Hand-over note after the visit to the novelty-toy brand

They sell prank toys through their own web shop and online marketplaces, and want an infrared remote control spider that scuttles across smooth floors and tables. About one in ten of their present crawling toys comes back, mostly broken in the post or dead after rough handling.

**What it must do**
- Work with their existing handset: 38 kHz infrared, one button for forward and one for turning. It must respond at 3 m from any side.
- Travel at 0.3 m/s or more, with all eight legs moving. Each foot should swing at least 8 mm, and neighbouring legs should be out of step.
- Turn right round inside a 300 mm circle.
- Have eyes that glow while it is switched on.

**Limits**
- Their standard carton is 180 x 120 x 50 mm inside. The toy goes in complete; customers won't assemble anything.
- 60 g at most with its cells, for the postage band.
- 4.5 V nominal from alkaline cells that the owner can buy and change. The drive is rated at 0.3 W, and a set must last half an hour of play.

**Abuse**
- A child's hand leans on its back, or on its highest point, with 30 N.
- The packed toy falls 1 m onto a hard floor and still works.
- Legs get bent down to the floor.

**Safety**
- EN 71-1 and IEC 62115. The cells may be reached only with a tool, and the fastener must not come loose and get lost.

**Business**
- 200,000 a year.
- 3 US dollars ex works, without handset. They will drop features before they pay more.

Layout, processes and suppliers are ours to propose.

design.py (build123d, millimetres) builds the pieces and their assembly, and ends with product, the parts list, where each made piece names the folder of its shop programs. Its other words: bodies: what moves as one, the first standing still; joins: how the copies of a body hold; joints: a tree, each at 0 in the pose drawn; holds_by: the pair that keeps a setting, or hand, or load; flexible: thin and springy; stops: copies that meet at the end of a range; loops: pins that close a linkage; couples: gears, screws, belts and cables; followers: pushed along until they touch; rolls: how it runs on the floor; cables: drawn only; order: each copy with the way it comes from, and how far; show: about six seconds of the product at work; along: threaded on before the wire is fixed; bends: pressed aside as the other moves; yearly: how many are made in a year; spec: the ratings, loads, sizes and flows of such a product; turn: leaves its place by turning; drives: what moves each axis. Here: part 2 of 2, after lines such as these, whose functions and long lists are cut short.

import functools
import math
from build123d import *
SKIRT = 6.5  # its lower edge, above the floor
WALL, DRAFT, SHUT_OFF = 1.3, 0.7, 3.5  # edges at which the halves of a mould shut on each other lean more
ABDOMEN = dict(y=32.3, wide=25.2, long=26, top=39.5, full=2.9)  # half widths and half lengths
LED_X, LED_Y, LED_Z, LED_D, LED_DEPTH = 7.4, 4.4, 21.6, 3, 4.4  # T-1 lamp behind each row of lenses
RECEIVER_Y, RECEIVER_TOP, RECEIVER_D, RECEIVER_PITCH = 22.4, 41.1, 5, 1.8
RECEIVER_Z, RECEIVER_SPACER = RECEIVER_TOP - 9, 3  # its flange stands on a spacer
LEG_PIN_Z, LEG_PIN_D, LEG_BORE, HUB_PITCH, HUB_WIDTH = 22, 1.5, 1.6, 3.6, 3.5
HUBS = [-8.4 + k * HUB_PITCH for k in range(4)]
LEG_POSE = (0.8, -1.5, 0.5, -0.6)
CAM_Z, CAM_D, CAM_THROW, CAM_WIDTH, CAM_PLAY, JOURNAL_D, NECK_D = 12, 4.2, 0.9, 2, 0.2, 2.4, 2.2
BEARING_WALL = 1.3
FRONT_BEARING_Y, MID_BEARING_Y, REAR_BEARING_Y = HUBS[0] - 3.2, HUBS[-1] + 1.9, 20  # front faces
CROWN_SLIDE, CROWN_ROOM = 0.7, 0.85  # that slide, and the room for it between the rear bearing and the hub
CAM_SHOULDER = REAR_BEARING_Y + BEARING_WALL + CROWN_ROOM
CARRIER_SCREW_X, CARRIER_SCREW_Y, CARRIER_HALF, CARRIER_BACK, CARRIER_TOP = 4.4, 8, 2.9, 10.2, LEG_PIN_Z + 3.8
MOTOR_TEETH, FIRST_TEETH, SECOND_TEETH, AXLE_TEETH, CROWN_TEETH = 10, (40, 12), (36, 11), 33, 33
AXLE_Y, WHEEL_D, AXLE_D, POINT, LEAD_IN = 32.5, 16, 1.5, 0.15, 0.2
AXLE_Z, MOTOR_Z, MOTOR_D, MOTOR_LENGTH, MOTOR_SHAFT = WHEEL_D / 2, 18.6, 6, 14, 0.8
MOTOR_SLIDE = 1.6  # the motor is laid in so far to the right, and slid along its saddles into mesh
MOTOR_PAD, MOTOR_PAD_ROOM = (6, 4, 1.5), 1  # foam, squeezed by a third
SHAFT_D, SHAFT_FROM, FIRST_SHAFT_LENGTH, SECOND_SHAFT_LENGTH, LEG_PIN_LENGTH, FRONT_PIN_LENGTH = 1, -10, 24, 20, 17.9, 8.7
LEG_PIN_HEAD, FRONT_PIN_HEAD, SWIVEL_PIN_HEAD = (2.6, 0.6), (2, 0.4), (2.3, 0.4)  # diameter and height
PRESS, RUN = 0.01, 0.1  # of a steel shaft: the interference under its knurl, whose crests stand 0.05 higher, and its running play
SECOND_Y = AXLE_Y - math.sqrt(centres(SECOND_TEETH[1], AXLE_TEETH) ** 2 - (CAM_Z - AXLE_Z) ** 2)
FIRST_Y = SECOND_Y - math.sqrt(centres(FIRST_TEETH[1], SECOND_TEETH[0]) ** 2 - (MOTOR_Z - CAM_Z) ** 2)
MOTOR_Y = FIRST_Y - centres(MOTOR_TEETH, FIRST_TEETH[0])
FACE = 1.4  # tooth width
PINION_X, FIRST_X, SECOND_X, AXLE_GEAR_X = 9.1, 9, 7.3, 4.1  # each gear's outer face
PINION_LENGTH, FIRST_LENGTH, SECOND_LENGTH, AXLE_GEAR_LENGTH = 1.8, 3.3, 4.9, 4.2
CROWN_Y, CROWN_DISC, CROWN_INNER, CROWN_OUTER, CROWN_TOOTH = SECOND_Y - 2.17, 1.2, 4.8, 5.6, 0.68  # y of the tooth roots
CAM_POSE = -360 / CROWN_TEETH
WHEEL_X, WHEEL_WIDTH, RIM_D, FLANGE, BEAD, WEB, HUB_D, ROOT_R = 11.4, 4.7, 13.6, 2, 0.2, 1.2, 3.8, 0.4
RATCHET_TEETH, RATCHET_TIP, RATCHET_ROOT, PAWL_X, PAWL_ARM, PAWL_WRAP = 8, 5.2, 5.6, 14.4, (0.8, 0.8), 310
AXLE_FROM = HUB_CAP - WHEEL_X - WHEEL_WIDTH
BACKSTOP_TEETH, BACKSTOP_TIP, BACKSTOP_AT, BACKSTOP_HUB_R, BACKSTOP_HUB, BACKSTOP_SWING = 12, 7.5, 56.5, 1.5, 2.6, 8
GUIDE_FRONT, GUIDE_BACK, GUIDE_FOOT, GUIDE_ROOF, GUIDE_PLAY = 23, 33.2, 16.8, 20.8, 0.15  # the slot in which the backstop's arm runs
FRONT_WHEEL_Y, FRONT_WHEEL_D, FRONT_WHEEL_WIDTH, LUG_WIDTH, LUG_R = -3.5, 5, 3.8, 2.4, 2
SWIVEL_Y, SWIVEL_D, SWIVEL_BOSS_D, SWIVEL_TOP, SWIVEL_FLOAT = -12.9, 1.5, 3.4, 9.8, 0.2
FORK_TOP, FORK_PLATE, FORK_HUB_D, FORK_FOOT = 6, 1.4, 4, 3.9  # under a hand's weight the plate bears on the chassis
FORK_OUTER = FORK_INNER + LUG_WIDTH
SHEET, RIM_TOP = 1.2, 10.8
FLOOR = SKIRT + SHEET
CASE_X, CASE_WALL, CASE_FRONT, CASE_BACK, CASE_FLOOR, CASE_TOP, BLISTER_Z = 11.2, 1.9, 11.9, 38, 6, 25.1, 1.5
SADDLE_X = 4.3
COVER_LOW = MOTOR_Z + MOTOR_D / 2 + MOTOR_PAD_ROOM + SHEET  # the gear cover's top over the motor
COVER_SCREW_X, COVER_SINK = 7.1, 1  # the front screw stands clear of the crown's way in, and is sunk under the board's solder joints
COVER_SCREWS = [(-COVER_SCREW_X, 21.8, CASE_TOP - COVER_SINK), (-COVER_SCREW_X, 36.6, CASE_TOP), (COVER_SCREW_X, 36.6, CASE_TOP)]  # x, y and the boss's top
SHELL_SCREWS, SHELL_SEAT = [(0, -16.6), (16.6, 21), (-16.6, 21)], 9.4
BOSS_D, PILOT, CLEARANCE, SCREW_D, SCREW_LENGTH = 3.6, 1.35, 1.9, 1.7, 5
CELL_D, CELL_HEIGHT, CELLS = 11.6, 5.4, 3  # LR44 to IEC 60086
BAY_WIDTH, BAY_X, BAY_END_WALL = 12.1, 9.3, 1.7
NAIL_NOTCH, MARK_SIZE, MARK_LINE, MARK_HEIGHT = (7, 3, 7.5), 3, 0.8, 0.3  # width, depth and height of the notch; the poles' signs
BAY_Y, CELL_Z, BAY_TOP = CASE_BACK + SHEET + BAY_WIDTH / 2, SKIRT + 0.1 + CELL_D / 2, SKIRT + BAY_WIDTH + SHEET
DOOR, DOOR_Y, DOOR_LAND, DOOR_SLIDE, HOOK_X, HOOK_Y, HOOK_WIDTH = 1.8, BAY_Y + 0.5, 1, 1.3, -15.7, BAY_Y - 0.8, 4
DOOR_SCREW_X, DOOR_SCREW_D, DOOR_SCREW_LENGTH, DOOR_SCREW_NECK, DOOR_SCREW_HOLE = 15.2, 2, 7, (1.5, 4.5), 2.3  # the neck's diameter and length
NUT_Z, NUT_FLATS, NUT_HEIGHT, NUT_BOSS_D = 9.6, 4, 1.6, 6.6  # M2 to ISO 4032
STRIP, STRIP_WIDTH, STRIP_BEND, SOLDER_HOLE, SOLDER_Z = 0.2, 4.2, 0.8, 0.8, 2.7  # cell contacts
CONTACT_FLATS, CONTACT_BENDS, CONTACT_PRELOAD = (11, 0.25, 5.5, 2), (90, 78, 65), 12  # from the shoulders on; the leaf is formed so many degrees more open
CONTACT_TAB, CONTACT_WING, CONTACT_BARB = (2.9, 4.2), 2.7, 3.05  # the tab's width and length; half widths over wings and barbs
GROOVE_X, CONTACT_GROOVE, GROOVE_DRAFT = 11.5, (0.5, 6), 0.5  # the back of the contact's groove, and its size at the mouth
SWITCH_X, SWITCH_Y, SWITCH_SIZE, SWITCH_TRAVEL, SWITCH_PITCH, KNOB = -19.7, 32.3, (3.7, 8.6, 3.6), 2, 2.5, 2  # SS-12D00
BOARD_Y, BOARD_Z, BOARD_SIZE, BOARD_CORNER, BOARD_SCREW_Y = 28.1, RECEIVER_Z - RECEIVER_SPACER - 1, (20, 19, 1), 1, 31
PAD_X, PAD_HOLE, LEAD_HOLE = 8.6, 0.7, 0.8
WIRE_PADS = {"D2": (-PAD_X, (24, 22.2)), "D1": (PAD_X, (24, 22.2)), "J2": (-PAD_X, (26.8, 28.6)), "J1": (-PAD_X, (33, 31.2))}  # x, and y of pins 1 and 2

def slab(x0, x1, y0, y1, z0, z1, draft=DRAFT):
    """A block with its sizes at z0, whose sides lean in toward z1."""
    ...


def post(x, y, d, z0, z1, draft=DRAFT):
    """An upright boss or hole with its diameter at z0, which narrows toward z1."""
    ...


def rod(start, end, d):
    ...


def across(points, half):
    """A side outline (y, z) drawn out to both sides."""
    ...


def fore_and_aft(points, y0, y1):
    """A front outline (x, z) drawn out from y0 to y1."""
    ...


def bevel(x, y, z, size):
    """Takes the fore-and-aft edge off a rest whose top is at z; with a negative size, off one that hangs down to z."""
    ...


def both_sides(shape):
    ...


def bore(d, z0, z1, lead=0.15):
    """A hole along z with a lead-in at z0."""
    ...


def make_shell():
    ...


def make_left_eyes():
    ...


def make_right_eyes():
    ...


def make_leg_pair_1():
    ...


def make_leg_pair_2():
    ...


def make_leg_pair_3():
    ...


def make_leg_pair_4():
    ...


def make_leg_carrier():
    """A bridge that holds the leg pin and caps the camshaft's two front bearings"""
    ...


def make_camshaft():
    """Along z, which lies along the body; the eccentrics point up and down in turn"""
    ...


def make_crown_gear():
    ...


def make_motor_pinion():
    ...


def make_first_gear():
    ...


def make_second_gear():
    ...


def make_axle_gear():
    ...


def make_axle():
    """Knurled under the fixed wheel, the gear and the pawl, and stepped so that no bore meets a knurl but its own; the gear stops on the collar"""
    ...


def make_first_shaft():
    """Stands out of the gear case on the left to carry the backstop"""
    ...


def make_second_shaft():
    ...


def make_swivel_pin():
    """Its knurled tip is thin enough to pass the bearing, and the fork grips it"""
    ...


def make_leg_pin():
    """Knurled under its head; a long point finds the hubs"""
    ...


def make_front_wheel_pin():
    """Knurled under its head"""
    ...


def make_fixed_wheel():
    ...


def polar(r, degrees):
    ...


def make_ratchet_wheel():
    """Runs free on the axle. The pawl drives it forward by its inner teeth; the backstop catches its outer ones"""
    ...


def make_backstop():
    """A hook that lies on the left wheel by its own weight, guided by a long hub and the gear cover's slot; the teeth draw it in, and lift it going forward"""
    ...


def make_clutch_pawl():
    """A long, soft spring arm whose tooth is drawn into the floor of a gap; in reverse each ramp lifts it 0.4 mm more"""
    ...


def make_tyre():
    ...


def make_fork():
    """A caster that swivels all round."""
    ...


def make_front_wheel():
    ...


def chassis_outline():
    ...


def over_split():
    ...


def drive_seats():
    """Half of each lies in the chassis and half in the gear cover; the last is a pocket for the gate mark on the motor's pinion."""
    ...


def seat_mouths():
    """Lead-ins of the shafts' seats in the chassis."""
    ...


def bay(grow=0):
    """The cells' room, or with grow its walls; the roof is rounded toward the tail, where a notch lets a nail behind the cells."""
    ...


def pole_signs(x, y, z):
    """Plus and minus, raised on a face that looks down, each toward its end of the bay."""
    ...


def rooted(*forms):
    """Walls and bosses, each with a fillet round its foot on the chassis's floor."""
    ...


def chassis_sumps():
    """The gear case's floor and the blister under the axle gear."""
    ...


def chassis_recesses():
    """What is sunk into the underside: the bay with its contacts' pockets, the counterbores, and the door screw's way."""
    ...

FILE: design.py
def make_chassis():
    inner, tub, pocket = CASE_X - CASE_WALL, CASE_FLOOR - SHEET, CONTACT_GROOVE[1] / 2 + 1.1
    with BuildPart() as walls:  # gear case with a notch for the motor's tabs, motor saddles, motor stop, and webs that tie in the front screw's boss
        add(both_sides(slab(inner - 0.1, CASE_X, 14.5, CASE_BACK + 0.5, SKIRT, MOTOR_Z)))
        add(rooted(*both_sides(slab(SADDLE_X - 0.75, SADDLE_X + 0.75, CASE_FRONT + 0.4, REAR_BEARING_Y + 0.6, SKIRT, MOTOR_Z))))
        add(slab(MOTOR_LENGTH / 2, inner + 0.5, MOTOR_Y - 0.7, MOTOR_Y + 0.7, SKIRT, MOTOR_Z - 2.3))
        add(slab(-inner - 0.5, -SADDLE_X, REAR_BEARING_Y, REAR_BEARING_Y + BEARING_WALL, SKIRT, MOTOR_Z))
        add(slab(-inner - 0.5, -COVER_SCREW_X, REAR_BEARING_Y + 0.5, COVER_SCREWS[0][1] + 1.1, CASE_FLOOR, MOTOR_Z))
        add(slab(-CASE_X - 1, 1 - inner, CASE_FRONT, MOTOR_Y + 0.3, MOTOR_Z, MOTOR_Z - 0.4), mode=Mode.SUBTRACT)
        add(over_split(), mode=Mode.SUBTRACT)
    with BuildPart() as chassis:
        extrude(Pos(Z=SKIRT) * chassis_outline(), RIM_TOP - SKIRT, dir=(0, 0, 1), taper=DRAFT)
        extrude(Pos(Z=RIM_TOP) * offset(chassis_outline(), -SHEET, mode=Mode.PRIVATE), RIM_TOP - FLOOR, dir=(0, 0, -1), taper=DRAFT, mode=Mode.SUBTRACT)
        fillet(chassis.faces().filter_by(Plane.XY).sort_by(Axis.Z)[1].edges(), SHEET / 2)
        add(slab(-CASE_X, CASE_X, REAR_BEARING_Y, CASE_BACK + 1.05, SKIRT, tub, 5))
        add(rod((-5, AXLE_Y, AXLE_Z), (10, AXLE_Y, AXLE_Z), 2 * (AXLE_Z - BLISTER_Z)).intersect(slab(AXLE_GEAR_X - FACE - 1.8, AXLE_GEAR_X + 1.8, 20, 45, tub, 0, 2)).solid())
        add(chassis_sumps(), mode=Mode.SUBTRACT)
        add([walls.part, bay(SHEET), slab(-CASE_X, CASE_X, CASE_BACK, CASE_BACK + 1.5, SKIRT, CASE_TOP)])
        add(both_sides(slab(BAY_X, GROOVE_X + SHEET, BAY_Y - pocket, BAY_Y + pocket, SKIRT, BAY_TOP)))
        # a rest and a rib that lead the second gear in and keep it in line
        rest, rib = SECOND_X - SECOND_LENGTH - 0.05, SECOND_X + 0.15
        add(slab(rest - 1.25, rest, SECOND_Y - 1.1, SECOND_Y + 1.5, CASE_FLOOR, CAM_Z).cut(bevel(rest, SECOND_Y, CAM_Z, 0.5)))
        add(slab(rib, inner + 0.5, SECOND_Y - 0.65, SECOND_Y + 0.65, CASE_FLOOR, CAM_Z - 0.7).cut(bevel(rib, SECOND_Y, CAM_Z - 0.7, 0.8)))
        # camshaft bearings; the front one has cheeks that locate the leg carrier
        bearings = [slab(-half, half, y, y + BEARING_WALL, SKIRT, CAM_Z) for y, half in ((FRONT_BEARING_Y, CARRIER_HALF + 1.5), (MID_BEARING_Y, 3), (REAR_BEARING_Y, inner + 0.5))]
        add([*rooted(*bearings[:2]), bearings[2]])
        add(both_sides(slab(CARRIER_HALF + 0.1, CARRIER_HALF + 1.4, FRONT_BEARING_Y + 0.07, FRONT_BEARING_Y + BEARING_WALL - 0.07, CAM_Z, CAM_Z + 1.5, 3)))
        # screw bosses
        bosses = [*((x, y, CASE_FLOOR, top) for x, y, top in COVER_SCREWS), *((s * CARRIER_SCREW_X, CARRIER_SCREW_Y, SKIRT, CAM_Z) for s in (1, -1))]
        posts = [post(x, y, BOSS_D - 0.2, top, foot, -0.55) for x, y, foot, top in bosses]
        add([*posts[:len(COVER_SCREWS)], *rooted(*posts[len(COVER_SCREWS):])])
        add([post(x, y, BOSS_D + 2 * SHEET, SKIRT, SHELL_SEAT) for x, y in SHELL_SCREWS])
        add(post(DOOR_SCREW_X, BAY_Y, NUT_BOSS_D, SKIRT, NUT_Z + NUT_HEIGHT))
        with BuildSketch(Plane.XY.offset(NUT_Z)):
            with Locations((DOOR_SCREW_X, BAY_Y)):
                RegularPolygon(NUT_FLATS / 2 + 0.05, 6, major_radius=False, rotation=30)
        extrude(amount=NUT_HEIGHT, taper=-2, mode=Mode.SUBTRACT)
        # the caster's bearing
        add([post(0, SWIVEL_Y, SWIVEL_BOSS_D, SKIRT, SWIVEL_TOP), post(0, SWIVEL_Y, SWIVEL_BOSS_D, SKIRT, FORK_TOP + 0.05, 0)])
        add(Pos(Y=SWIVEL_Y) * bore(SWIVEL_D + RUN, SWIVEL_TOP, FORK_TOP, 0.1), mode=Mode.SUBTRACT)
        # switch pocket
        wide, long = SWITCH_SIZE[0] / 2 + 0.1, SWITCH_SIZE[1] / 2 + 0.1
        add(slab(SWITCH_X - wide - 0.9, SWITCH_X + wide + 1.05, SWITCH_Y - long - 1.05, SWITCH_Y + long + 1.05, SKIRT, FLOOR + 2.4))
        add(slab(SWITCH_X - wide, SWITCH_X + wide, SWITCH_Y - long, SWITCH_Y + long, FLOOR, RIM_TOP, 0), mode=Mode.SUBTRACT)
        # openings for the wheels, the switch knob and the door's hook
        openings = [(CASE_X + 3.4, AXLE_Y, 6.8, WHEEL_D + 1), (-CASE_X - 2.72, AXLE_Y, 5.44, WHEEL_D + 1), (SWITCH_X, SWITCH_Y, 2, SWITCH_TRAVEL + 2.4), (HOOK_X + 1.25, HOOK_Y, 2.9, HOOK_WIDTH + 0.4)]
        add([slab(x - w / 2, x + w / 2, y - l / 2, y + l / 2, FLOOR, SKIRT) for x, y, w, l in openings], mode=Mode.SUBTRACT)
        add([*drive_seats(), *chassis_recesses()], mode=Mode.SUBTRACT)
        add(seat_mouths(), mode=Mode.SUBTRACT)
        add([post(x, y, PILOT, top, top - 4.6) for x, y, foot, top in bosses], mode=Mode.SUBTRACT)
        add([post(x, y, CLEARANCE, SKIRT, SHELL_SEAT, 0) for x, y in SHELL_SCREWS], mode=Mode.SUBTRACT)
        add([pole_signs(6.5, BAY_Y - 3, BAY_TOP - SHEET), pole_signs(8.5, CASE_BACK - 1.5, tub)])  # in the bay and beside it
    return chassis.part


def cover_skin(inset=0):
    """The gear cover's outside, which steps down over the motor; with inset, its inside."""
    half, low, step = CASE_X - inset * (CASE_WALL - 0.1) / SHEET, COVER_LOW - inset, FIRST_Y - 7 + inset
    hood = slab(-half, half, CASE_FRONT + inset, CASE_BACK + 1.6 + inset, AXLE_Z, CASE_TOP + SHEET - inset)
    return hood.cut(across([(0, low), (step, low), (step + 0.3, 40), (0, 40)], 20))


def backstop_hood():
    """Keeps the backstop on its shaft and its arm over the teeth, clear of the tyre, and limits its swing."""
    hub_back, top = FIRST_Y + BACKSTOP_HUB_R, GUIDE_ROOF + SHEET
    return [slab(CASE_X - 1, WHEEL_X + BACKSTOP_HUB + GUIDE_PLAY + SHEET + 0.1, GUIDE_FRONT, hub_back + 1.5, MOTOR_Z, top, SHUT_OFF),
            slab(CASE_X - 1, WHEEL_X + SHEET + GUIDE_PLAY + 1.4, hub_back + 0.3, GUIDE_BACK, GUIDE_FOOT, top, SHUT_OFF)]


def backstop_room():
    """The slot for the arm, with a flared mouth, and the room round the hub."""
    inner, outer = WHEEL_X - GUIDE_PLAY, WHEEL_X + SHEET + GUIDE_PLAY
    slot = [(inner - 0.3, AXLE_Z), (outer + 0.6, AXLE_Z), (outer + 0.5, GUIDE_FOOT), (outer + 0.03, GUIDE_FOOT + 0.7), (outer, GUIDE_ROOF),
            (inner, GUIDE_ROOF), (inner - 0.03, GUIDE_FOOT + 0.7), (inner - 0.2, GUIDE_FOOT)]
    hub = slab(WHEEL_X, WHEEL_X + BACKSTOP_HUB + GUIDE_PLAY, GUIDE_FRONT - 0.5, FIRST_Y + BACKSTOP_HUB_R + 0.25, MOTOR_Z - 1, GUIDE_ROOF)
    ends = slab(0, 20, GUIDE_FRONT - 2, GUIDE_BACK + (GUIDE_FOOT - AXLE_Z) * math.tan(math.radians(SHUT_OFF)), AXLE_Z, GUIDE_ROOF, SHUT_OFF)
    return fore_and_aft(slot, GUIDE_FRONT, GUIDE_BACK + 2).intersect(ends).solid().fuse(hub)


def cover_counterbore():
    x, y, seat = COVER_SCREWS[0]
    return post(x, y, BOSS_D, CASE_TOP + SHEET, seat + SHEET)


def behind_cover():
    """Opens the gear cover's back, which the chassis closes."""
    lean, edge = math.tan(math.radians(SHUT_OFF)), CASE_BACK + 0.05
    return across([(edge - CASE_TOP * lean, 0), (50, 0), (50, CASE_TOP), (edge, CASE_TOP)], 20)


def make_gear_cover():
    """Caps the shafts, holds the motor down and carries the board"""
    top, low = CASE_TOP + SHEET, COVER_LOW
    with BuildPart() as cover:
        add(cover_skin())
        add(cover_skin(SHEET), mode=Mode.SUBTRACT)
        add(behind_cover(), mode=Mode.SUBTRACT)
        add(over_split().moved(Pos(Y=0.05)), mode=Mode.INTERSECT)
        add(backstop_hood())
        add(backstop_room(), mode=Mode.SUBTRACT)
        for x in (SADDLE_X, -SADDLE_X):
            add(slab(x - 0.6, x + 0.6, CASE_FRONT + 0.6, FIRST_Y - 5.8, low - 0.5, MOTOR_Z))
        # a cap for the camshaft's rear bearing and a stop for the motor, whose bevels push both home, and a rest that keeps the first gear in line
        cap, stop = CAM_SHOULDER + 0.08, -MOTOR_LENGTH / 2
        add(slab(-2.2, 2.2, cap - 1.6, cap, CASE_TOP, CAM_Z).cut(across([(cap - 0.6, CAM_Z), (cap, CAM_Z), (cap, CAM_Z + 0.9)], 3)))
        add(slab(CASE_WALL - CASE_X - 0.5, stop, MOTOR_Y + 0.8, MOTOR_Y + 2.2, CASE_TOP, MOTOR_Z).cut(bevel(stop, MOTOR_Y + 1.5, MOTOR_Z, -0.8)))
        rest = FIRST_X - FIRST_LENGTH - 0.05
        add(slab(rest - 1.25, rest, FIRST_Y - 1.5, FIRST_Y + 1.5, CASE_TOP, MOTOR_Z).cut(bevel(rest, FIRST_Y, MOTOR_Z, -0.5)))
        add(drive_seats(), mode=Mode.SUBTRACT)
        add(post(*COVER_SCREWS[0][:2], BOSS_D + 2 * SHEET, CASE_TOP, COVER_SCREWS[0][2]))
        add(cover_counterbore(), mode=Mode.SUBTRACT)
        # the board's boss, two ribs that bear it under the receiver, and two rests that clock it
        add([slab(-2.2, 2.2, y - 0.55, y + 0.55, top, BOARD_Z) for y in (RECEIVER_Y - 2.1, RECEIVER_Y + 2.1)])
        add([post(0, BOARD_SCREW_Y, BOSS_D, top, BOARD_Z), post(0, BOARD_SCREW_Y, BOSS_D, CASE_TOP, CASE_TOP - 2.5)])
        edge = BOARD_Y - BOARD_SIZE[1] / 2
        add(both_sides(slab(6.4, 7.6, edge - 1, edge + 1.2, top, BOARD_Z + 0.6, 0).cut(slab(0, 10, edge - 0.1, 30, BOARD_Z, 35, 0))))
        add([post(0, BOARD_SCREW_Y, PILOT, BOARD_Z, BOARD_Z - 4.6), *(post(x, y, CLEARANCE, seat, top, 0) for x, y, seat in COVER_SCREWS)], mode=Mode.SUBTRACT)
        add(slab(-9.1, -MOTOR_LENGTH / 2, MOTOR_Y - 2.8, MOTOR_Y + 0.3, low - SHEET - 0.1, low, 0), mode=Mode.SUBTRACT)  # for the motor's wires
    return cover.part


def make_motor_pad():
    with BuildPart() as pad:
        with BuildSketch():
            Rectangle(*MOTOR_PAD[:2])
        extrude(amount=MOTOR_PAD[2])
    return pad.part


def make_cell_door():
    """Hooks through the floor at one end and is screwed at the other; the screw is run through the door's land once, and its neck then stays there"""
    half, over, ear = HOOK_WIDTH / 2, FLOOR + 0.15, CONTACT_GROOVE[1] + 1
    with BuildPart() as door:
        with BuildSketch(Plane.XY.offset(SKIRT - DOOR)):
            with Locations((-0.45, DOOR_Y)):
                RectangleRounded(2 * BAY_X + 1.7, BAY_WIDTH + 1, 0.6)
            with Locations((0, DOOR_Y + NAIL_NOTCH[1])):
                RectangleRounded(NAIL_NOTCH[0] + 2, BAY_WIDTH + 1, 0.6)
            with Locations((DOOR_SCREW_X + 3.2, BAY_Y)):
                RectangleRounded(14, ear, 3, align=(Align.MAX, Align.CENTER))
            with Locations((HOOK_X, BAY_Y)):
                RectangleRounded(8, ear, 0.6, align=(Align.MIN, Align.CENTER))
            with Locations((DOOR_SCREW_X, BAY_Y)):
                Circle(DOOR_SCREW_NECK[0] / 2 + 0.1, mode=Mode.SUBTRACT)
        extrude(amount=DOOR)
        add(post(DOOR_SCREW_X, BAY_Y, DOOR_SCREW_HOLE, SKIRT, SKIRT - DOOR + DOOR_LAND, 0), mode=Mode.SUBTRACT)
        add([slab(HOOK_X, HOOK_X + 1.3, HOOK_Y - half, HOOK_Y + half, SKIRT, over + 1.1, 0), slab(HOOK_X - 1.2, HOOK_X, HOOK_Y - half, HOOK_Y + half, over, over + 1.1, 0)])
        add([slab(-6.5, 6.5, y - 0.6, y + 0.6, SKIRT, SKIRT + 1.2) for y in (BAY_Y - BAY_WIDTH / 2 + 0.7, BAY_Y + BAY_WIDTH / 2 - 0.7)])
    return door.part


def contact_plate():
    """One edge of the contact's flat back, along and across it: solder tab, shoulder, barb and wing."""
    tab, reach, end = CONTACT_TAB[0] / 2, CONTACT_TAB[1], CONTACT_FLATS[0] - 0.8
    return [(-reach, tab), (0, tab), (0, CONTACT_WING), (1.8, CONTACT_BARB), (1.8, CONTACT_WING), (end, CONTACT_WING), (end, STRIP_WIDTH / 2)]


def make_contact():
    """Pushed up its groove until the shoulders meet the roof. It folds back at the bay's mouth, so that the whole leaf is the cells' ramp, and bears near their axis"""
    at, heading, middle, path = Vector(0, 0), 90, STRIP_BEND + STRIP / 2, []
    for flat, bend in zip(CONTACT_FLATS, (*CONTACT_BENDS, 0)):
        path.append(Edge.make_line(at, at := at + polar(flat, heading)))
        if bend:
            centre = at + polar(math.copysign(middle, bend), heading + 90)
            path.append(Edge.make_three_point_arc(*(centre + (at - centre).rotate(Axis.Z, a) for a in (0, bend / 2, bend))))
            at, heading = path[-1] @ 1, heading + bend
    with BuildPart() as contact:
        with BuildSketch():
            Rectangle(STRIP, STRIP_WIDTH)
        sweep(path=Plane.XZ * Wire(path))
        with BuildSketch(Plane.YZ):
            Polygon(*((y, z) for z, y in contact_plate()), *((-y, z) for z, y in contact_plate()[::-1]), align=None)
            with Locations((0, -SOLDER_Z)):
                Circle(SOLDER_HOLE / 2, mode=Mode.SUBTRACT)
        extrude(amount=STRIP / 2, both=True)
    return contact.part


def make_board():
    with BuildPart() as board:
        with BuildSketch():
            RectangleRounded(*BOARD_SIZE[:2], BOARD_CORNER)
            with Locations((0, BOARD_SCREW_Y - BOARD_Y)):
                Circle(CLEARANCE / 2, mode=Mode.SUBTRACT)
            with Locations(*((x, y - BOARD_Y) for x, pins in WIRE_PADS.values() for y in pins)):
                Circle(PAD_HOLE / 2, mode=Mode.SUBTRACT)
            with Locations(*((k * RECEIVER_PITCH, RECEIVER_Y - BOARD_Y) for k in (-1, 0, 1))):
                Circle(LEAD_HOLE / 2, mode=Mode.SUBTRACT)
        extrude(amount=BOARD_SIZE[2])
    return board.part


# ---- Bought parts

def make_motor():
    """The can, with its shaft end toward +z and two solder tabs behind."""
    with BuildPart() as motor:
        Cylinder(MOTOR_D / 2, MOTOR_LENGTH)
        chamfer(motor.edges().filter_by(GeomType.CIRCLE), 0.3)
        with Locations((-1.9, 0, -MOTOR_LENGTH / 2), (-0.4, 0, -MOTOR_LENGTH / 2)):
            Box(0.8, 0.3, 1.5, align=(Align.CENTER, Align.CENTER, Align.MAX))
        add(post(0, 0, MOTOR_SHAFT + 0.04, MOTOR_LENGTH / 2, 1 - MOTOR_LENGTH / 2, 0), mode=Mode.SUBTRACT)
    return motor.part


def make_motor_shaft():
    with BuildPart() as shaft:
        add(post(0, 0, MOTOR_SHAFT, 1.05 - MOTOR_LENGTH / 2, PINION_X, 0))
    return shaft.part


def screw(shank, head):
    """A pan-head screw with a cross recess, from the radii and heights round its shank and its head."""
    top = head[-1][1]
    with BuildPart() as part:
        with BuildSketch(Plane.XZ):
            Polygon((0, shank[0][1]), *shank, *head, (0, top), align=None)
        revolve(axis=Axis.Z)
        add([slab(-a, a, -b, b, top, 0.6, 8) for a, b in ((0.9, 0.25), (0.25, 0.9))], mode=Mode.SUBTRACT)
    return part.part


def make_tapping_screw():
    r = SCREW_D / 2
    return screw([(0.15, -SCREW_LENGTH), (r, 1.36 - SCREW_LENGTH), (r, 0)], [(1.6, 0), (1.6, 0.82), (1.1, 1.41)])


def make_door_screw():
    """M2 with a head to ISO 7045, and a neck under it."""
    r, neck, free = DOOR_SCREW_D / 2, DOOR_SCREW_NECK[0] / 2, DOOR_SCREW_NECK[1]
    return screw([(neck, -DOOR_SCREW_LENGTH), (r, 0.24 - DOOR_SCREW_LENGTH), (r, -free), (neck, -free), (neck, 0)], [(2, 0), (2, 0.72), (1.2, 1.6)])


def make_door_nut():
    with BuildPart() as nut:
        with BuildSketch():
            RegularPolygon(NUT_FLATS / 2, 6, major_radius=False)
        extrude(amount=NUT_HEIGHT)
        with BuildSketch(Plane.XZ):
            r = NUT_FLATS / 2
            Polygon((DOOR_SCREW_D / 2, 0), (r, 0), (r + 0.4, 0.3), (r + 0.4, NUT_HEIGHT - 0.3), (r, NUT_HEIGHT), (DOOR_SCREW_D / 2, NUT_HEIGHT), align=None)
        revolve(axis=Axis.Z, mode=Mode.INTERSECT)
    return nut.part


def make_cell():
    """Plus is the can, at z = 0; minus is the button."""
    r, shoulder = CELL_D / 2, CELL_HEIGHT - 0.3
    with BuildPart() as cell:
        with BuildSketch(Plane.XZ):
            Polygon((0, 0), (r - 0.2, 0), (r, 0.2), (r, shoulder - 0.3), (r - 0.3, shoulder), (4.6, shoulder), (4.5, CELL_HEIGHT), (0, CELL_HEIGHT), align=None)
        revolve(axis=Axis.Z)
    return cell.part


def lamp(d, high):
    with BuildPart() as body:
        add([post(0, 0, d + 0.8, 0, 1, 0), post(0, 0, d, 1, high - d / 2, 0)])
        with Locations((0, 0, high - d / 2)):
            Sphere(d / 2, arc_size1=0, align=(Align.CENTER, Align.CENTER, Align.MIN))
    return body.part


def make_led():
    with BuildPart() as led:
        add(lamp(LED_D, 5.2))
        with Locations((-1.25, 0), (1.25, 0)):
            Box(0.5, 0.5, 3, align=(Align.CENTER, Align.CENTER, Align.MAX))
    return led.part


def make_receiver():
    with BuildPart() as receiver:
        add(lamp(RECEIVER_D, RECEIVER_TOP - RECEIVER_Z))
        add([post(k * RECEIVER_PITCH, 0, LEAD_HOLE - 0.1, 0, BOARD_Z - 0.8 - RECEIVER_Z, 0) for k in (-1, 0, 1)])
    return receiver.part


def make_receiver_spacer():
    """Takes a knock on the receiver past its leads, to the board and the ribs under it"""
    with BuildPart() as spacer:
        with BuildSketch():
            Circle(RECEIVER_D / 2 + 0.4)
            with GridLocations(RECEIVER_PITCH, 0, 3, 1):
                Circle(0.5, mode=Mode.SUBTRACT)
        extrude(amount=RECEIVER_SPACER)
    return spacer.part


def make_switch():
    """Its knob points down, and its pins up."""
    wide, long, high = SWITCH_SIZE
    with BuildPart() as switch:
        Box(wide, long, high, align=(Align.CENTER, Align.CENTER, Align.MIN))
        add([slab(-1.2, 1.2, -SWITCH_TRAVEL / 2 - 2, SWITCH_TRAVEL / 2 + 2, 0.4, 2.4, 0), slab(-0.8, 0.8, -SWITCH_TRAVEL / 2 - 0.8, SWITCH_TRAVEL / 2 + 0.8, 0, 1, 0)], mode=Mode.SUBTRACT)
        add([slab(-0.2, 0.2, k * SWITCH_PITCH - 0.3, k * SWITCH_PITCH + 0.3, high, high + 3, 0) for k in (-1, 0, 1)])
    return switch.part


def make_switch_knob():
    with BuildPart() as knob:
        add([slab(-1.17, 1.17, -2, 2, 0.4, 2.4, 0), slab(-0.75, 0.75, -0.75, 0.75, -KNOB, 1, 0)])
    return knob.part


# ---- Places

def crosswise(x, y, z, turn=0, side=1):
    """The piece's z runs across the body, toward that side."""
    return Plane((x, y, z), (0, 1, 0), (side, 0, 0)).location * Rot(Z=turn)


def lengthwise(x, y, z, turn=0):
    """The piece's z runs toward the tail."""
    return Plane((x, y, z), (1, 0, 0), (0, 1, 0)).location * Rot(Z=turn)


def from_below(x, y, z):
    return Location((x, y, z), (180, 0, 0))


def in_mesh(turn, count, centre, mate_count, mate_centre):
    """How far a gear's mate is turned when a tooth of the gear itself points at turn."""
    line = math.degrees(math.atan2(mate_centre[1] - centre[1], mate_centre[0] - centre[0]))
    return line + 180 + 180 / mate_count - (turn - line) * count / mate_count


AXLE, SECOND, FIRST, MOTOR = (AXLE_Y, AXLE_Z), (SECOND_Y, CAM_Z), (FIRST_Y, MOTOR_Z), (MOTOR_Y, MOTOR_Z)
SECOND_TURN = 180  # a tooth of its pinion stands in a gap of the crown
AXLE_TURN = in_mesh(SECOND_TURN, SECOND_TEETH[1], SECOND, AXLE_TEETH, AXLE)
FIRST_TURN = in_mesh(SECOND_TURN, SECOND_TEETH[0], SECOND, FIRST_TEETH[1], FIRST)
MOTOR_TURN = in_mesh(FIRST_TURN, FIRST_TEETH[0], FIRST, MOTOR_TEETH, MOTOR)
RATIO = AXLE_TEETH / SECOND_TEETH[1] * SECOND_TEETH[0] / FIRST_TEETH[1] * FIRST_TEETH[0] / MOTOR_TEETH
LEG_PIN_Y = FRONT_BEARING_Y + (LEG_PIN_Z - CAM_Z - LEG_PIN_HEAD[0] / 2) * math.tan(math.radians(DRAFT))
CONTACT_X, CONTACT_Z = GROOVE_X - BAY_WIDTH * math.tan(math.radians(GROOVE_DRAFT)) - STRIP / 2, BAY_TOP - SHEET

if __name__ == "__main__":
    tapping, tyre, cell, contact, led = make_tapping_screw(), make_tyre(), make_cell(), make_contact(), make_led()
    assembly = Compound(children=[
        Location() * make_chassis(),  # Chassis-1
        Location() * make_shell(),  # Shell-1
        Location() * make_left_eyes(),  # Left eye insert-1
        Location() * make_right_eyes(),  # Right eye insert-1
        *[Location((s * LED_X, LED_Y + 1, LED_Z), (90, 0, 0)) * led for s in (1, -1)],  # Eye LED
        Location((0, HUBS[0], LEG_PIN_Z), (0, LEG_POSE[0], 0)) * make_leg_pair_1(),  # Leg pair 1-1
        Location((0, HUBS[1], LEG_PIN_Z), (0, LEG_POSE[1], 0)) * make_leg_pair_2(),  # Leg pair 2-1
        Location((0, HUBS[2], LEG_PIN_Z), (0, LEG_POSE[2], 0)) * make_leg_pair_3(),  # Leg pair 3-1
        Location((0, HUBS[3], LEG_PIN_Z), (0, LEG_POSE[3], 0)) * make_leg_pair_4(),  # Leg pair 4-1
        Location() * make_leg_carrier(),  # Leg carrier-1
        lengthwise(0, LEG_PIN_Y, LEG_PIN_Z) * make_leg_pin(),  # Leg pin-1
        lengthwise(0, 0, CAM_Z, CAM_POSE) * make_camshaft(),  # Camshaft-1
        lengthwise(0, CROWN_Y, CAM_Z, CAM_POSE) * make_crown_gear(),  # Crown gear-1
        crosswise(0, *MOTOR) * make_motor(),  # Motor-1
        crosswise(0, *MOTOR) * make_motor_shaft(),  # Motor rotor-1
        crosswise(PINION_X, *MOTOR, MOTOR_TURN) * make_motor_pinion(),  # Motor pinion-1

        crosswise(FIRST_X, *FIRST, FIRST_TURN) * make_first_gear(),  # First gear-1
        crosswise(SECOND_X, *SECOND, SECOND_TURN) * make_second_gear(),  # Second gear-1
        crosswise(SHAFT_FROM, *FIRST) * make_first_shaft(),  # First shaft-1
        crosswise(SHAFT_FROM, *SECOND) * make_second_shaft(),  # Second shaft-1
        crosswise(AXLE_FROM, *AXLE) * make_axle(),  # Axle-1
        crosswise(AXLE_GEAR_X, *AXLE, AXLE_TURN) * make_axle_gear(),  # Axle gear-1
        crosswise(-WHEEL_X, *AXLE, side=-1) * make_fixed_wheel(),  # Fixed wheel-1
        crosswise(WHEEL_X, *AXLE) * make_ratchet_wheel(),  # Ratchet wheel-1
        crosswise(PAWL_X, *AXLE) * make_clutch_pawl(),  # Clutch pawl-1
        crosswise(WHEEL_X, *FIRST) * make_backstop(),  # Backstop-1
        *[crosswise(s * WHEEL_X, *AXLE, side=s) * tyre for s in (-1, 1)],  # Tyre
        Location() * make_gear_cover(),  # Gear cover-1
        Location((0, MOTOR_Y - 0.5, COVER_LOW - SHEET - MOTOR_PAD[2])) * make_motor_pad(),  # Motor pad-1
        Location() * make_fork(),  # Fork-1
        crosswise(0, FRONT_WHEEL_Y, FRONT_WHEEL_D / 2) * make_front_wheel(),  # Front wheel-1
        crosswise(FORK_OUTER, FRONT_WHEEL_Y, FRONT_WHEEL_D / 2, side=-1) * make_front_wheel_pin(),  # Front wheel pin-1
        from_below(0, SWIVEL_Y, SWIVEL_TOP + SWIVEL_FLOAT) * make_swivel_pin(),  # Swivel pin-1
        Location((0, BOARD_Y, BOARD_Z)) * make_board(),  # Board-1
        Location((0, RECEIVER_Y, RECEIVER_Z)) * make_receiver(),  # Infrared receiver-1
        Location((0, RECEIVER_Y, RECEIVER_Z - RECEIVER_SPACER)) * make_receiver_spacer(),  # Receiver spacer-1
        Location((SWITCH_X, SWITCH_Y, FLOOR)) * make_switch(),  # Power switch-1
        Location((SWITCH_X, SWITCH_Y + SWITCH_TRAVEL / 2, FLOOR)) * make_switch_knob(),  # Switch knob-1
        *[Location((s * CONTACT_X, BAY_Y, CONTACT_Z), (0, 0, 90 - 90 * s)) * Rot(Y=-GROOVE_DRAFT) * Rot(X=180) * contact for s in (-1, 1)],  # Cell contact
        *[crosswise((k - CELLS / 2) * CELL_HEIGHT, BAY_Y, CELL_Z) * cell for k in range(CELLS)],  # Cell
        Location() * make_cell_door(),  # Cell door-1
        *[Location((x, y, seat + SHEET)) * tapping for x, y, seat in COVER_SCREWS],  # Cover screw
        *[Location((s * CARRIER_SCREW_X, CARRIER_SCREW_Y, CAM_Z + SHEET)) * tapping for s in (1, -1)],  # Carrier screw
        Location((0, BOARD_SCREW_Y, BOARD_Z + BOARD_SIZE[2])) * tapping,  # Board screw-1
        *[from_below(x, y, SHELL_SEAT - SHEET) * tapping for x, y in SHELL_SCREWS],  # Shell screw
        from_below(DOOR_SCREW_X, BAY_Y, SKIRT - DOOR) * make_door_screw(),  # Door screw-1
        Location((DOOR_SCREW_X, BAY_Y, NUT_Z), (0, 0, 30)) * make_door_nut(),  # Door nut-1
    ])

BLACK, WHITE, X, Y, UP, DOWN = "#232426 plastic", "white plastic", [1, 0, 0], [0, 1, 0], [0, 0, 1], [0, 0, -1]
WIRE = "cold-heading steel C10C"
PAIRS = range(1, len(HUBS) + 1)
MOTOR_NAME, SWITCH_NAME = "coreless DC motor 6 x 14 with knurled 0.8 shaft, 4.5 V 0.3 W, 16000 rpm", "slide switch SS-12D00 G2, 0.5 A 50 V"
SWITCH_PIN_Z, PAD_Z, TAB = FLOOR + SWITCH_SIZE[2] + 3, BOARD_Z + BOARD_SIZE[2], (CONTACT_X + STRIP / 2, BAY_Y, CONTACT_Z + SOLDER_Z)


def made(folder, material, finish):
    return {"folder": folder, "material": material, "finish": finish}


def wire(colour, *way):
    return {"d": 0.6, "finish": f"{colour} plastic", "through": [["body", list(at), heading] for at, heading in way]}


def onto_pad(reference, pin_number):
    """A wire comes over the board's side edge and goes down into its hole."""
    x, y = WIRE_PADS[reference][0], WIRE_PADS[reference][1][pin_number - 1]
    side = math.copysign(1, x)
    return ((x + side * 4, y, PAD_Z), UP), ((x + side * 2, y, PAD_Z + 2), [-side, 0, 0]), ((x, y, PAD_Z), DOWN)


def cam_centre(pair):
    x, z = polar(CAM_THROW * (-1) ** (pair - 1), 90 - CAM_POSE)
    return [x, HUBS[pair - 1], CAM_Z + z]


product = {
    "name": "Infrared remote control spider",
    "yearly": 200000,
    "pieces": {
        "Chassis": made("chassis", "ABS", BLACK), "Shell": made("shell", "ABS", BLACK),
        # The eyes are water-clear, and blue only when lit
        "Left eye insert": made("left_eye_insert", "PC", "#3c46ff plastic"), "Right eye insert": made("right_eye_insert", "PC", "#3c46ff plastic"),
        # In PP the legs keep their shape at the cams' 7.4 Hz, and bend to the floor under a hand without breaking.
        **{f"Leg pair {k}": made(f"leg_pair_{k}", "PP", "#2c2e30 plastic") for k in PAIRS},
        "Leg carrier": made("leg_carrier", "ABS", BLACK), "Gear cover": made("gear_cover", "ABS", BLACK),
        "Cell door": made("cell_door", "ABS", BLACK), "Fork": made("fork", "ABS", BLACK),
        "Camshaft": made("camshaft", "acetal (POM)", BLACK), "Crown gear": made("crown_gear", "acetal (POM)", WHITE),
        "Motor pinion": made("motor_pinion", "acetal (POM)", WHITE), "First gear": made("first_gear", "acetal (POM)", WHITE),
        "Second gear": made("second_gear", "acetal (POM)", WHITE), "Axle gear": made("axle_gear", "acetal (POM)", WHITE),
        "Fixed wheel": made("fixed_wheel", "acetal (POM)", BLACK), "Ratchet wheel": made("ratchet_wheel", "acetal (POM)", BLACK),
        "Clutch pawl": {**made("clutch_pawl", "acetal (POM)", WHITE), "flexible": True},
        "Backstop": made("backstop", "acetal (POM)", WHITE), "Front wheel": made("front_wheel", "acetal (POM)", BLACK),
        "Tyre": made("tyre", "rubber NR", "black rubber"), "Motor pad": made("motor_pad", "foam", "black foam"),
        "First shaft": made("first_shaft", WIRE, "nickel"), "Second shaft": made("second_shaft", WIRE, "nickel"), "Swivel pin": made("swivel_pin", WIRE, "nickel"),
        "Axle": made("axle", WIRE, "nickel"), "Leg pin": made("leg_pin", WIRE, "nickel"), "Front wheel pin": made("front_wheel_pin", WIRE, "nickel"),
        "Cell contact": {**made("cell_contact", "stainless spring steel 301", "nickel"), "flexible": True},
        "Board": made("board", "FR4", "green"),
        "Motor": {"bought": MOTOR_NAME, "material": "steel", "finish": "nickel", "grams": 1.65},
        "Motor rotor": {"bought": MOTOR_NAME, "material": "steel", "finish": "steel", "grams": 0.06},
        "Power switch": {"bought": SWITCH_NAME, "material": "steel", "finish": "nickel", "grams": 0.25},
        "Switch knob": {"bought": SWITCH_NAME, "material": "acetal (POM)", "finish": BLACK, "grams": 0.03},
        "Infrared receiver": {"bought": "low-voltage infrared receiver 38 kHz, 5 mm round, 2.0 to 5.5 V 0.4 mA", "material": "epoxy", "finish": "#08080a plastic", "grams": 0.3},
        "Receiver spacer": {"bought": f"nylon spacer for 5 mm lamps with three leads, {RECEIVER_SPACER} mm high", "material": "PA6", "finish": BLACK, "grams": 0.08},
        "Eye LED": {"bought": "blue LED 3 mm, 3 V 20 mA", "material": "epoxy", "finish": "#3c46ff plastic", "grams": 0.1},
        "Cell": {"bought": "LR44 alkaline button cell 1.5 V 130 mAh", "material": "steel", "finish": "nickel", "grams": 1.95},
        **{f"{place} screw": {"bought": f"TAPPING {SCREW_D}x{SCREW_LENGTH}"} for place in ("Cover", "Carrier", "Board", "Shell")},
        "Door screw": {"bought": f"captive pan-head screw M{DOOR_SCREW_D} x {DOOR_SCREW_LENGTH}", "material": "steel", "finish": "blackened steel", "grams": 0.24,
                       "threads": [{"male": True, "d": DOOR_SCREW_D, "pitch": 0.4, "from": [0, 0, -DOOR_SCREW_NECK[1]], "to": [0, 0, -DOOR_SCREW_LENGTH]}]},
        "Door nut": {"bought": f"ISO4032 M{DOOR_SCREW_D}"},
    },
    "bodies": {
        "body": ["Chassis-1"],
        "axle": ["Axle-1", "Axle gear-1", "Fixed wheel-1", "Tyre-1", "Clutch pawl-1"],
        "left wheel": ["Ratchet wheel-1", "Tyre-2"],
        "backstop": ["Backstop-1"],
        "second gear": ["Second gear-1"],
        "first gear": ["First gear-1"],
        "rotor": ["Motor rotor-1", "Motor pinion-1"],
        "camshaft": ["Camshaft-1", "Crown gear-1"],
        **{f"legs {k}": [f"Leg pair {k}-1"] for k in PAIRS},
        "fork": ["Fork-1", "Front wheel pin-1", "Swivel pin-1"],
        "front wheel": ["Front wheel-1"],
        "knob": ["Switch knob-1"],
    },
    "joins": [
        ["Left eye insert-1", "Shell-1", "glue"], ["Right eye insert-1", "Shell-1", "glue"],
        ["Eye LED-1", "Left eye insert-1", "glue"], ["Eye LED-2", "Right eye insert-1", "glue"],
        ["Leg pin-1", "Leg carrier-1", "press"], ["Motor pinion-1", "Motor rotor-1", "press"],
        ["Axle gear-1", "Axle-1", "press"], ["Fixed wheel-1", "Axle-1", "press"], ["Clutch pawl-1", "Axle-1", "press"],
        ["Front wheel pin-1", "Fork-1", "press"], ["Swivel pin-1", "Fork-1", "press"],
        ["Crown gear-1", "Camshaft-1", "press"],  # a light push fit: the flat drives it, and cap and pinion shut it in
        ["Tyre-1", "Fixed wheel-1", "press"], ["Tyre-2", "Ratchet wheel-1", "press"],  # stretched over the bead into their grooves
        ["Motor pad-1", "Gear cover-1", "glue"], ["Infrared receiver-1", "Board-1", "solder"],
        ["Cell contact-1", "Chassis-1", "press"], ["Cell contact-2", "Chassis-1", "press"],  # the barbs bite into the groove's ends
    ],
    "joints": [
        {"name": "drive axle", "type": "hinge", "on": "body", "moves": "axle", "at": [0, *AXLE], "axis": X},
        # The left wheel turns on the axle, and forward only: the pawl drives it, and the backstop holds it
        {"name": "clutch", "type": "hinge", "on": "body", "moves": "left wheel", "at": [WHEEL_X + 1, *AXLE], "axis": X},
        {"name": "backstop", "type": "hinge", "on": "body", "moves": "backstop", "at": [WHEEL_X + SHEET / 2, *FIRST], "axis": X, "range": [0, BACKSTOP_SWING]},
        {"name": "second gear", "type": "hinge", "on": "body", "moves": "second gear", "at": [SECOND_X - FACE, *SECOND], "axis": X},
        {"name": "first gear", "type": "hinge", "on": "body", "moves": "first gear", "at": [FIRST_X - FACE, *FIRST], "axis": X},
        {"name": "motor", "type": "hinge", "on": "body", "moves": "rotor", "at": [0, *MOTOR], "axis": X},
        {"name": "camshaft", "type": "hinge", "on": "body", "moves": "camshaft", "at": [0, MID_BEARING_Y, CAM_Z], "axis": Y},
        *[{"name": f"legs {k}", "type": "hinge", "on": "body", "moves": f"legs {k}", "at": [0, HUBS[k - 1], LEG_PIN_Z], "axis": Y} for k in PAIRS],
        {"name": "steer", "type": "hinge", "on": "body", "moves": "fork", "at": [0, SWIVEL_Y, FLOOR], "axis": UP},
        {"name": "front wheel", "type": "hinge", "on": "fork", "moves": "front wheel", "at": [0, FRONT_WHEEL_Y, FRONT_WHEEL_D / 2], "axis": X},
        {"name": "power", "type": "slide", "on": "body", "moves": "knob", "at": [SWITCH_X, SWITCH_Y, FLOOR], "axis": Y, "range": [-SWITCH_TRAVEL, 0], "holds_by": ["Switch knob-1", "Power switch-1"]},
    ],
    "stops": [{"joint": "backstop", "at": BACKSTOP_SWING, "between": ["Backstop-1", "Gear cover-1"]},
              *({"joint": "power", "at": at, "between": ["Switch knob-1", "Power switch-1"]} for at in (-SWITCH_TRAVEL, 0))],
    "couples": [
        {"follows": "second gear", "drive": "drive axle", "ratio": -AXLE_TEETH / SECOND_TEETH[1], "between": ["Second gear-1", "Axle gear-1"]},
        {"follows": "first gear", "drive": "second gear", "ratio": -SECOND_TEETH[0] / FIRST_TEETH[1], "between": ["First gear-1", "Second gear-1"]},
        {"follows": "motor", "drive": "first gear", "ratio": -FIRST_TEETH[0] / MOTOR_TEETH, "between": ["Motor pinion-1", "First gear-1"]},
        {"follows": "camshaft", "drive": "second gear", "ratio": SECOND_TEETH[1] / CROWN_TEETH, "between": ["Crown gear-1", "Second gear-1"]},
    ],
    "loops": [{"between": [f"legs {k}", "camshaft"], "type": "slot", "at": cam_centre(k), "axis": Y,
               "along": [math.sin(math.radians(LEG_POSE[k - 1])), 0, math.cos(math.radians(LEG_POSE[k - 1]))]} for k in PAIRS],
    "followers": [{"joint": "backstop", "between": ["Backstop-1", "Ratchet wheel-1"], "toward": -1}],
    "bends": [["Clutch pawl-1", "Ratchet wheel-1"]],
    "rolls": {"along": [0, -1, 0], "wheels": [["drive axle", "Tyre-1"], ["clutch", "Tyre-2"], ["front wheel", "Front wheel-1"]], "driven_by": "drive axle"},
    # On these cells the motor (14 ohms, 1.6 mN m/A) gives 0.05 mN m at 16000 rpm and 0.25 stalled; the three stages pass on 70% of it.
    "drives": [{"joint": "drive axle", "by": ["Motor-1", "Motor rotor-1"], "rated": 0.7 * RATIO * 0.00005, "peak": 0.7 * RATIO * 0.00025, "speed": 16000 * 6 / RATIO, "brake": False}],
    # One rail: three LR44 cells in series, 4.5 V, 0.07 A running and 0.2 A stalled, through the power switch to J1 and Q1, which blocks reversed cells; the switch is the stop.
    # The cells' own 10 ohms keep a short under 0.5 A, which switch, wires and tracks bear, so there is no fuse.
    # Motor: H-bridge U2 (1.8 A) by J2 and a pair of wires. Eye LEDs: 6 mA each from the cells' rail through R1 and R2, by a pair of wires each, with a loop that lets the shell lift off.
    # Infrared receiver: on its own leads, to the controller U1. Both are fed through D3 and keep 2.1 V in a stall at 1.3 V a cell. All wires are 32 AWG
    "cables": [
        wire("red", ((-TAB[0], *TAB[1:]), [-1, 0, 0]), ((-15, 41, 20.5), [-0.4, -1, -0.2]), ((-18, 35.2, 18.5), [-1, -0.4, -0.7]), ((SWITCH_X, SWITCH_Y + SWITCH_PITCH, SWITCH_PIN_Z), DOWN)),
        wire("red", ((SWITCH_X, SWITCH_Y, SWITCH_PIN_Z), UP), *onto_pad("J1", 1)),
        wire("black", ((TAB[0] - STRIP, *TAB[1:]), [-1, 0, 0]), ((6, 43, 26), [-0.6, -0.4, 1]), ((0, 38, 32), [-1, -1, 0.3]), ((-5.5, 32.6, 32), [-1, -0.6, -0.1]), ((-PAD_X, WIRE_PADS["J1"][1][1], PAD_Z), DOWN)),
        *[wire(colour, ((-MOTOR_LENGTH / 2 - 1.1, MOTOR_Y + dy, MOTOR_Z + 0.15), UP), ((-MOTOR_LENGTH / 2 - 1.1, MOTOR_Y + dy, COVER_LOW + 0.1), UP),
               ((-10.4 - 0.4 * k, MOTOR_Y + dy, 26 - 0.8 * k), [-1, 0, 0]), ((-12.8 - 0.8 * k, 20.2, 25.8 - k), Y), *onto_pad("J2", k + 1)) for k, (colour, dy) in enumerate((("red", -0.4), ("blue", -1.9)))],
        *[wire(colour, ((s * (LED_X + dx), LED_Y + 4, LED_Z), Y), ((s * (LED_X - 2 + dx), 13, 26.3), [0, 1, 0.8]), ((s * (5.2 + dx / 2), 19.5, 32.1), [0, 1, 0.55]),
               ((s * (3.8 + dx / 2), 35, 35.5), Y), ((s * 6.8, 39.5 - dx / 2, 34.5), [s, 0, -0.3]), ((s * (9.8 - dx / 2), 35, 33.6), [0, -1, 0]),
               ((s * (9.4 - dx / 2), WIRE_PADS[reference][1][1 - k] + 3, 33 - 0.6 * k), [0, -1, -0.3]), ((s * PAD_X, WIRE_PADS[reference][1][1 - k], PAD_Z), DOWN))
          for s, reference in ((1, "D1"), (-1, "D2")) for k, (colour, dx) in enumerate((("white", 1.25), ("yellow", -1.25)))],
    ],
    # The wires are soldered to board, motor and lamps before these go in, and to contacts and switch in place; gears, cams and bearings are greased, but not the backstop
    "order": [
        {"put": ["Chassis-1"]},
        {"put": ["Cell contact-1", "Cell contact-2"], "from": DOWN, "travel": 20},
        {"put": ["Door nut-1"], "from": UP, "travel": 20},
        {"put": ["Power switch-1", "Switch knob-1"], "from": UP, "travel": 25},
        {"group": "caster", "steps": [{"put": ["Fork-1"]}, {"put": ["Front wheel-1"], "from": DOWN, "travel": 10}, {"put": ["Front wheel pin-1"], "from": X, "travel": 12}]},
        {"put": ["@caster"], "from": DOWN, "travel": 12},
        {"put": ["Swivel pin-1"], "from": UP, "travel": 25},
        {"group": "right wheel", "steps": [{"put": ["Fixed wheel-1"]}, {"put": ["Tyre-1"], "from": [-1, 0, 0], "travel": 8}]},
        {"group": "left wheel", "steps": [{"put": ["Ratchet wheel-1"]}, {"put": ["Tyre-2"], "from": X, "travel": 8}]},
        {"group": "axle", "steps": [{"put": ["Axle-1"]}, {"put": ["Axle gear-1"], "from": [-1, 0, 0], "travel": 22}, {"put": ["@right wheel"], "from": [-1, 0, 0], "travel": 10},
                                    {"put": ["@left wheel"], "from": X, "travel": 10}, {"put": ["Clutch pawl-1"], "from": X, "travel": 10}]},
        {"put": ["@axle"], "from": UP, "travel": 30},
        {"group": "second stage", "steps": [{"put": ["Second shaft-1"]}, {"put": ["Second gear-1"], "from": X, "travel": 12}]},
        {"put": ["@second stage"], "from": UP, "travel": 25},
        {"group": "cams", "steps": [{"put": ["Camshaft-1"]}, {"put": ["Crown gear-1"], "from": Y, "travel": 10}]},
        {"put": ["@cams"], "path": [[0, -CROWN_SLIDE, 0], [0, 0, 25]]},
        {"group": "first stage", "steps": [{"put": ["First shaft-1"]}, {"put": ["First gear-1"], "from": X, "travel": 12}]},
        {"put": ["@first stage"], "from": UP, "travel": 20},
        {"put": ["Backstop-1"], "turn": {"at": [WHEEL_X, *FIRST], "axis": X, "angle": 10}, "from": X, "travel": 8},
        {"group": "motor", "steps": [{"put": ["Motor-1", "Motor rotor-1"]}, {"put": ["Motor pinion-1"], "from": X, "travel": 6}]},
        {"put": ["@motor"], "path": [[-MOTOR_SLIDE, 0, 0], [0, 0, 20]]},
        {"group": "cover", "steps": [{"put": ["Gear cover-1"]}, {"put": ["Motor pad-1"], "from": DOWN, "travel": 20}]},
        {"put": ["@cover"], "from": UP, "travel": 25},
        {"put": ["Cover screw-1", "Cover screw-2", "Cover screw-3"], "from": UP, "travel": 12},
        {"group": "electronics", "steps": [{"put": ["Board-1"]}, {"put": ["Receiver spacer-1"], "from": UP, "travel": 8}, {"put": ["Infrared receiver-1"], "from": UP, "travel": 8}]},
        {"put": ["@electronics"], "from": UP, "travel": 10},
        {"put": ["Board screw-1"], "from": UP, "travel": 18},
        {"group": "legs", "steps": [{"put": ["Leg carrier-1"]}, *({"put": [f"Leg pair {k}-1"], "from": DOWN, "travel": 35} for k in PAIRS),
                                    {"put": ["Leg pin-1"], "from": [0, -1, 0], "travel": 60}]},
        {"put": ["@legs"], "from": UP, "travel": 40},
        {"put": ["Carrier screw-1", "Carrier screw-2"], "from": UP, "travel": 35},
        {"group": "left eye", "steps": [{"put": ["Left eye insert-1"]}, {"put": ["Eye LED-1"], "from": Y, "travel": 8}]},
        {"group": "right eye", "steps": [{"put": ["Right eye insert-1"]}, {"put": ["Eye LED-2"], "from": Y, "travel": 8}]},
        {"group": "top", "steps": [{"put": ["Shell-1"]}, {"put": ["@left eye"], "from": DOWN, "travel": 25}, {"put": ["@right eye"], "from": DOWN, "travel": 25}]},
        {"put": ["@top"], "from": UP, "travel": 40},
        {"put": ["Shell screw-1", "Shell screw-2", "Shell screw-3"], "from": DOWN, "travel": 15},
        *[{"put": [f"Cell-{k}"], "from": DOWN, "travel": 20} for k in (1, 2, 3)],
        {"put": ["Cell door-1"], "path": [[DOOR_SLIDE, 0, 0], [0, 0, -12]]},
        {"put": ["Door screw-1"], "from": DOWN, "travel": 12},
    ],
    "show": [{"light": True, "seconds": 0.5}, {"move": {"drive axle": 1080}, "seconds": 2.5, "steady": True}, {"move": {"steer": -96}, "seconds": 0.7},
             {"move": {"drive axle": 1260, "steer": 0}, "seconds": 0.5, "steady": True}, {"move": {"drive axle": 1980}, "seconds": 1.8, "steady": True}],
    "spec": {"size": [160, None, None], "volts": 4.5, "watts": 0.3, "run_hours": 0.5,
             "loads": [{"on": "Shell-1", "newtons": 30, "way": DOWN, "at": [0, ABDOMEN["y"], ABDOMEN["top"]]},  # a child's hand on its back
                       {"on": "Infrared receiver-1", "newtons": 30, "way": DOWN, "at": [0, RECEIVER_Y, RECEIVER_TOP]}],
             "grams": 45},
}
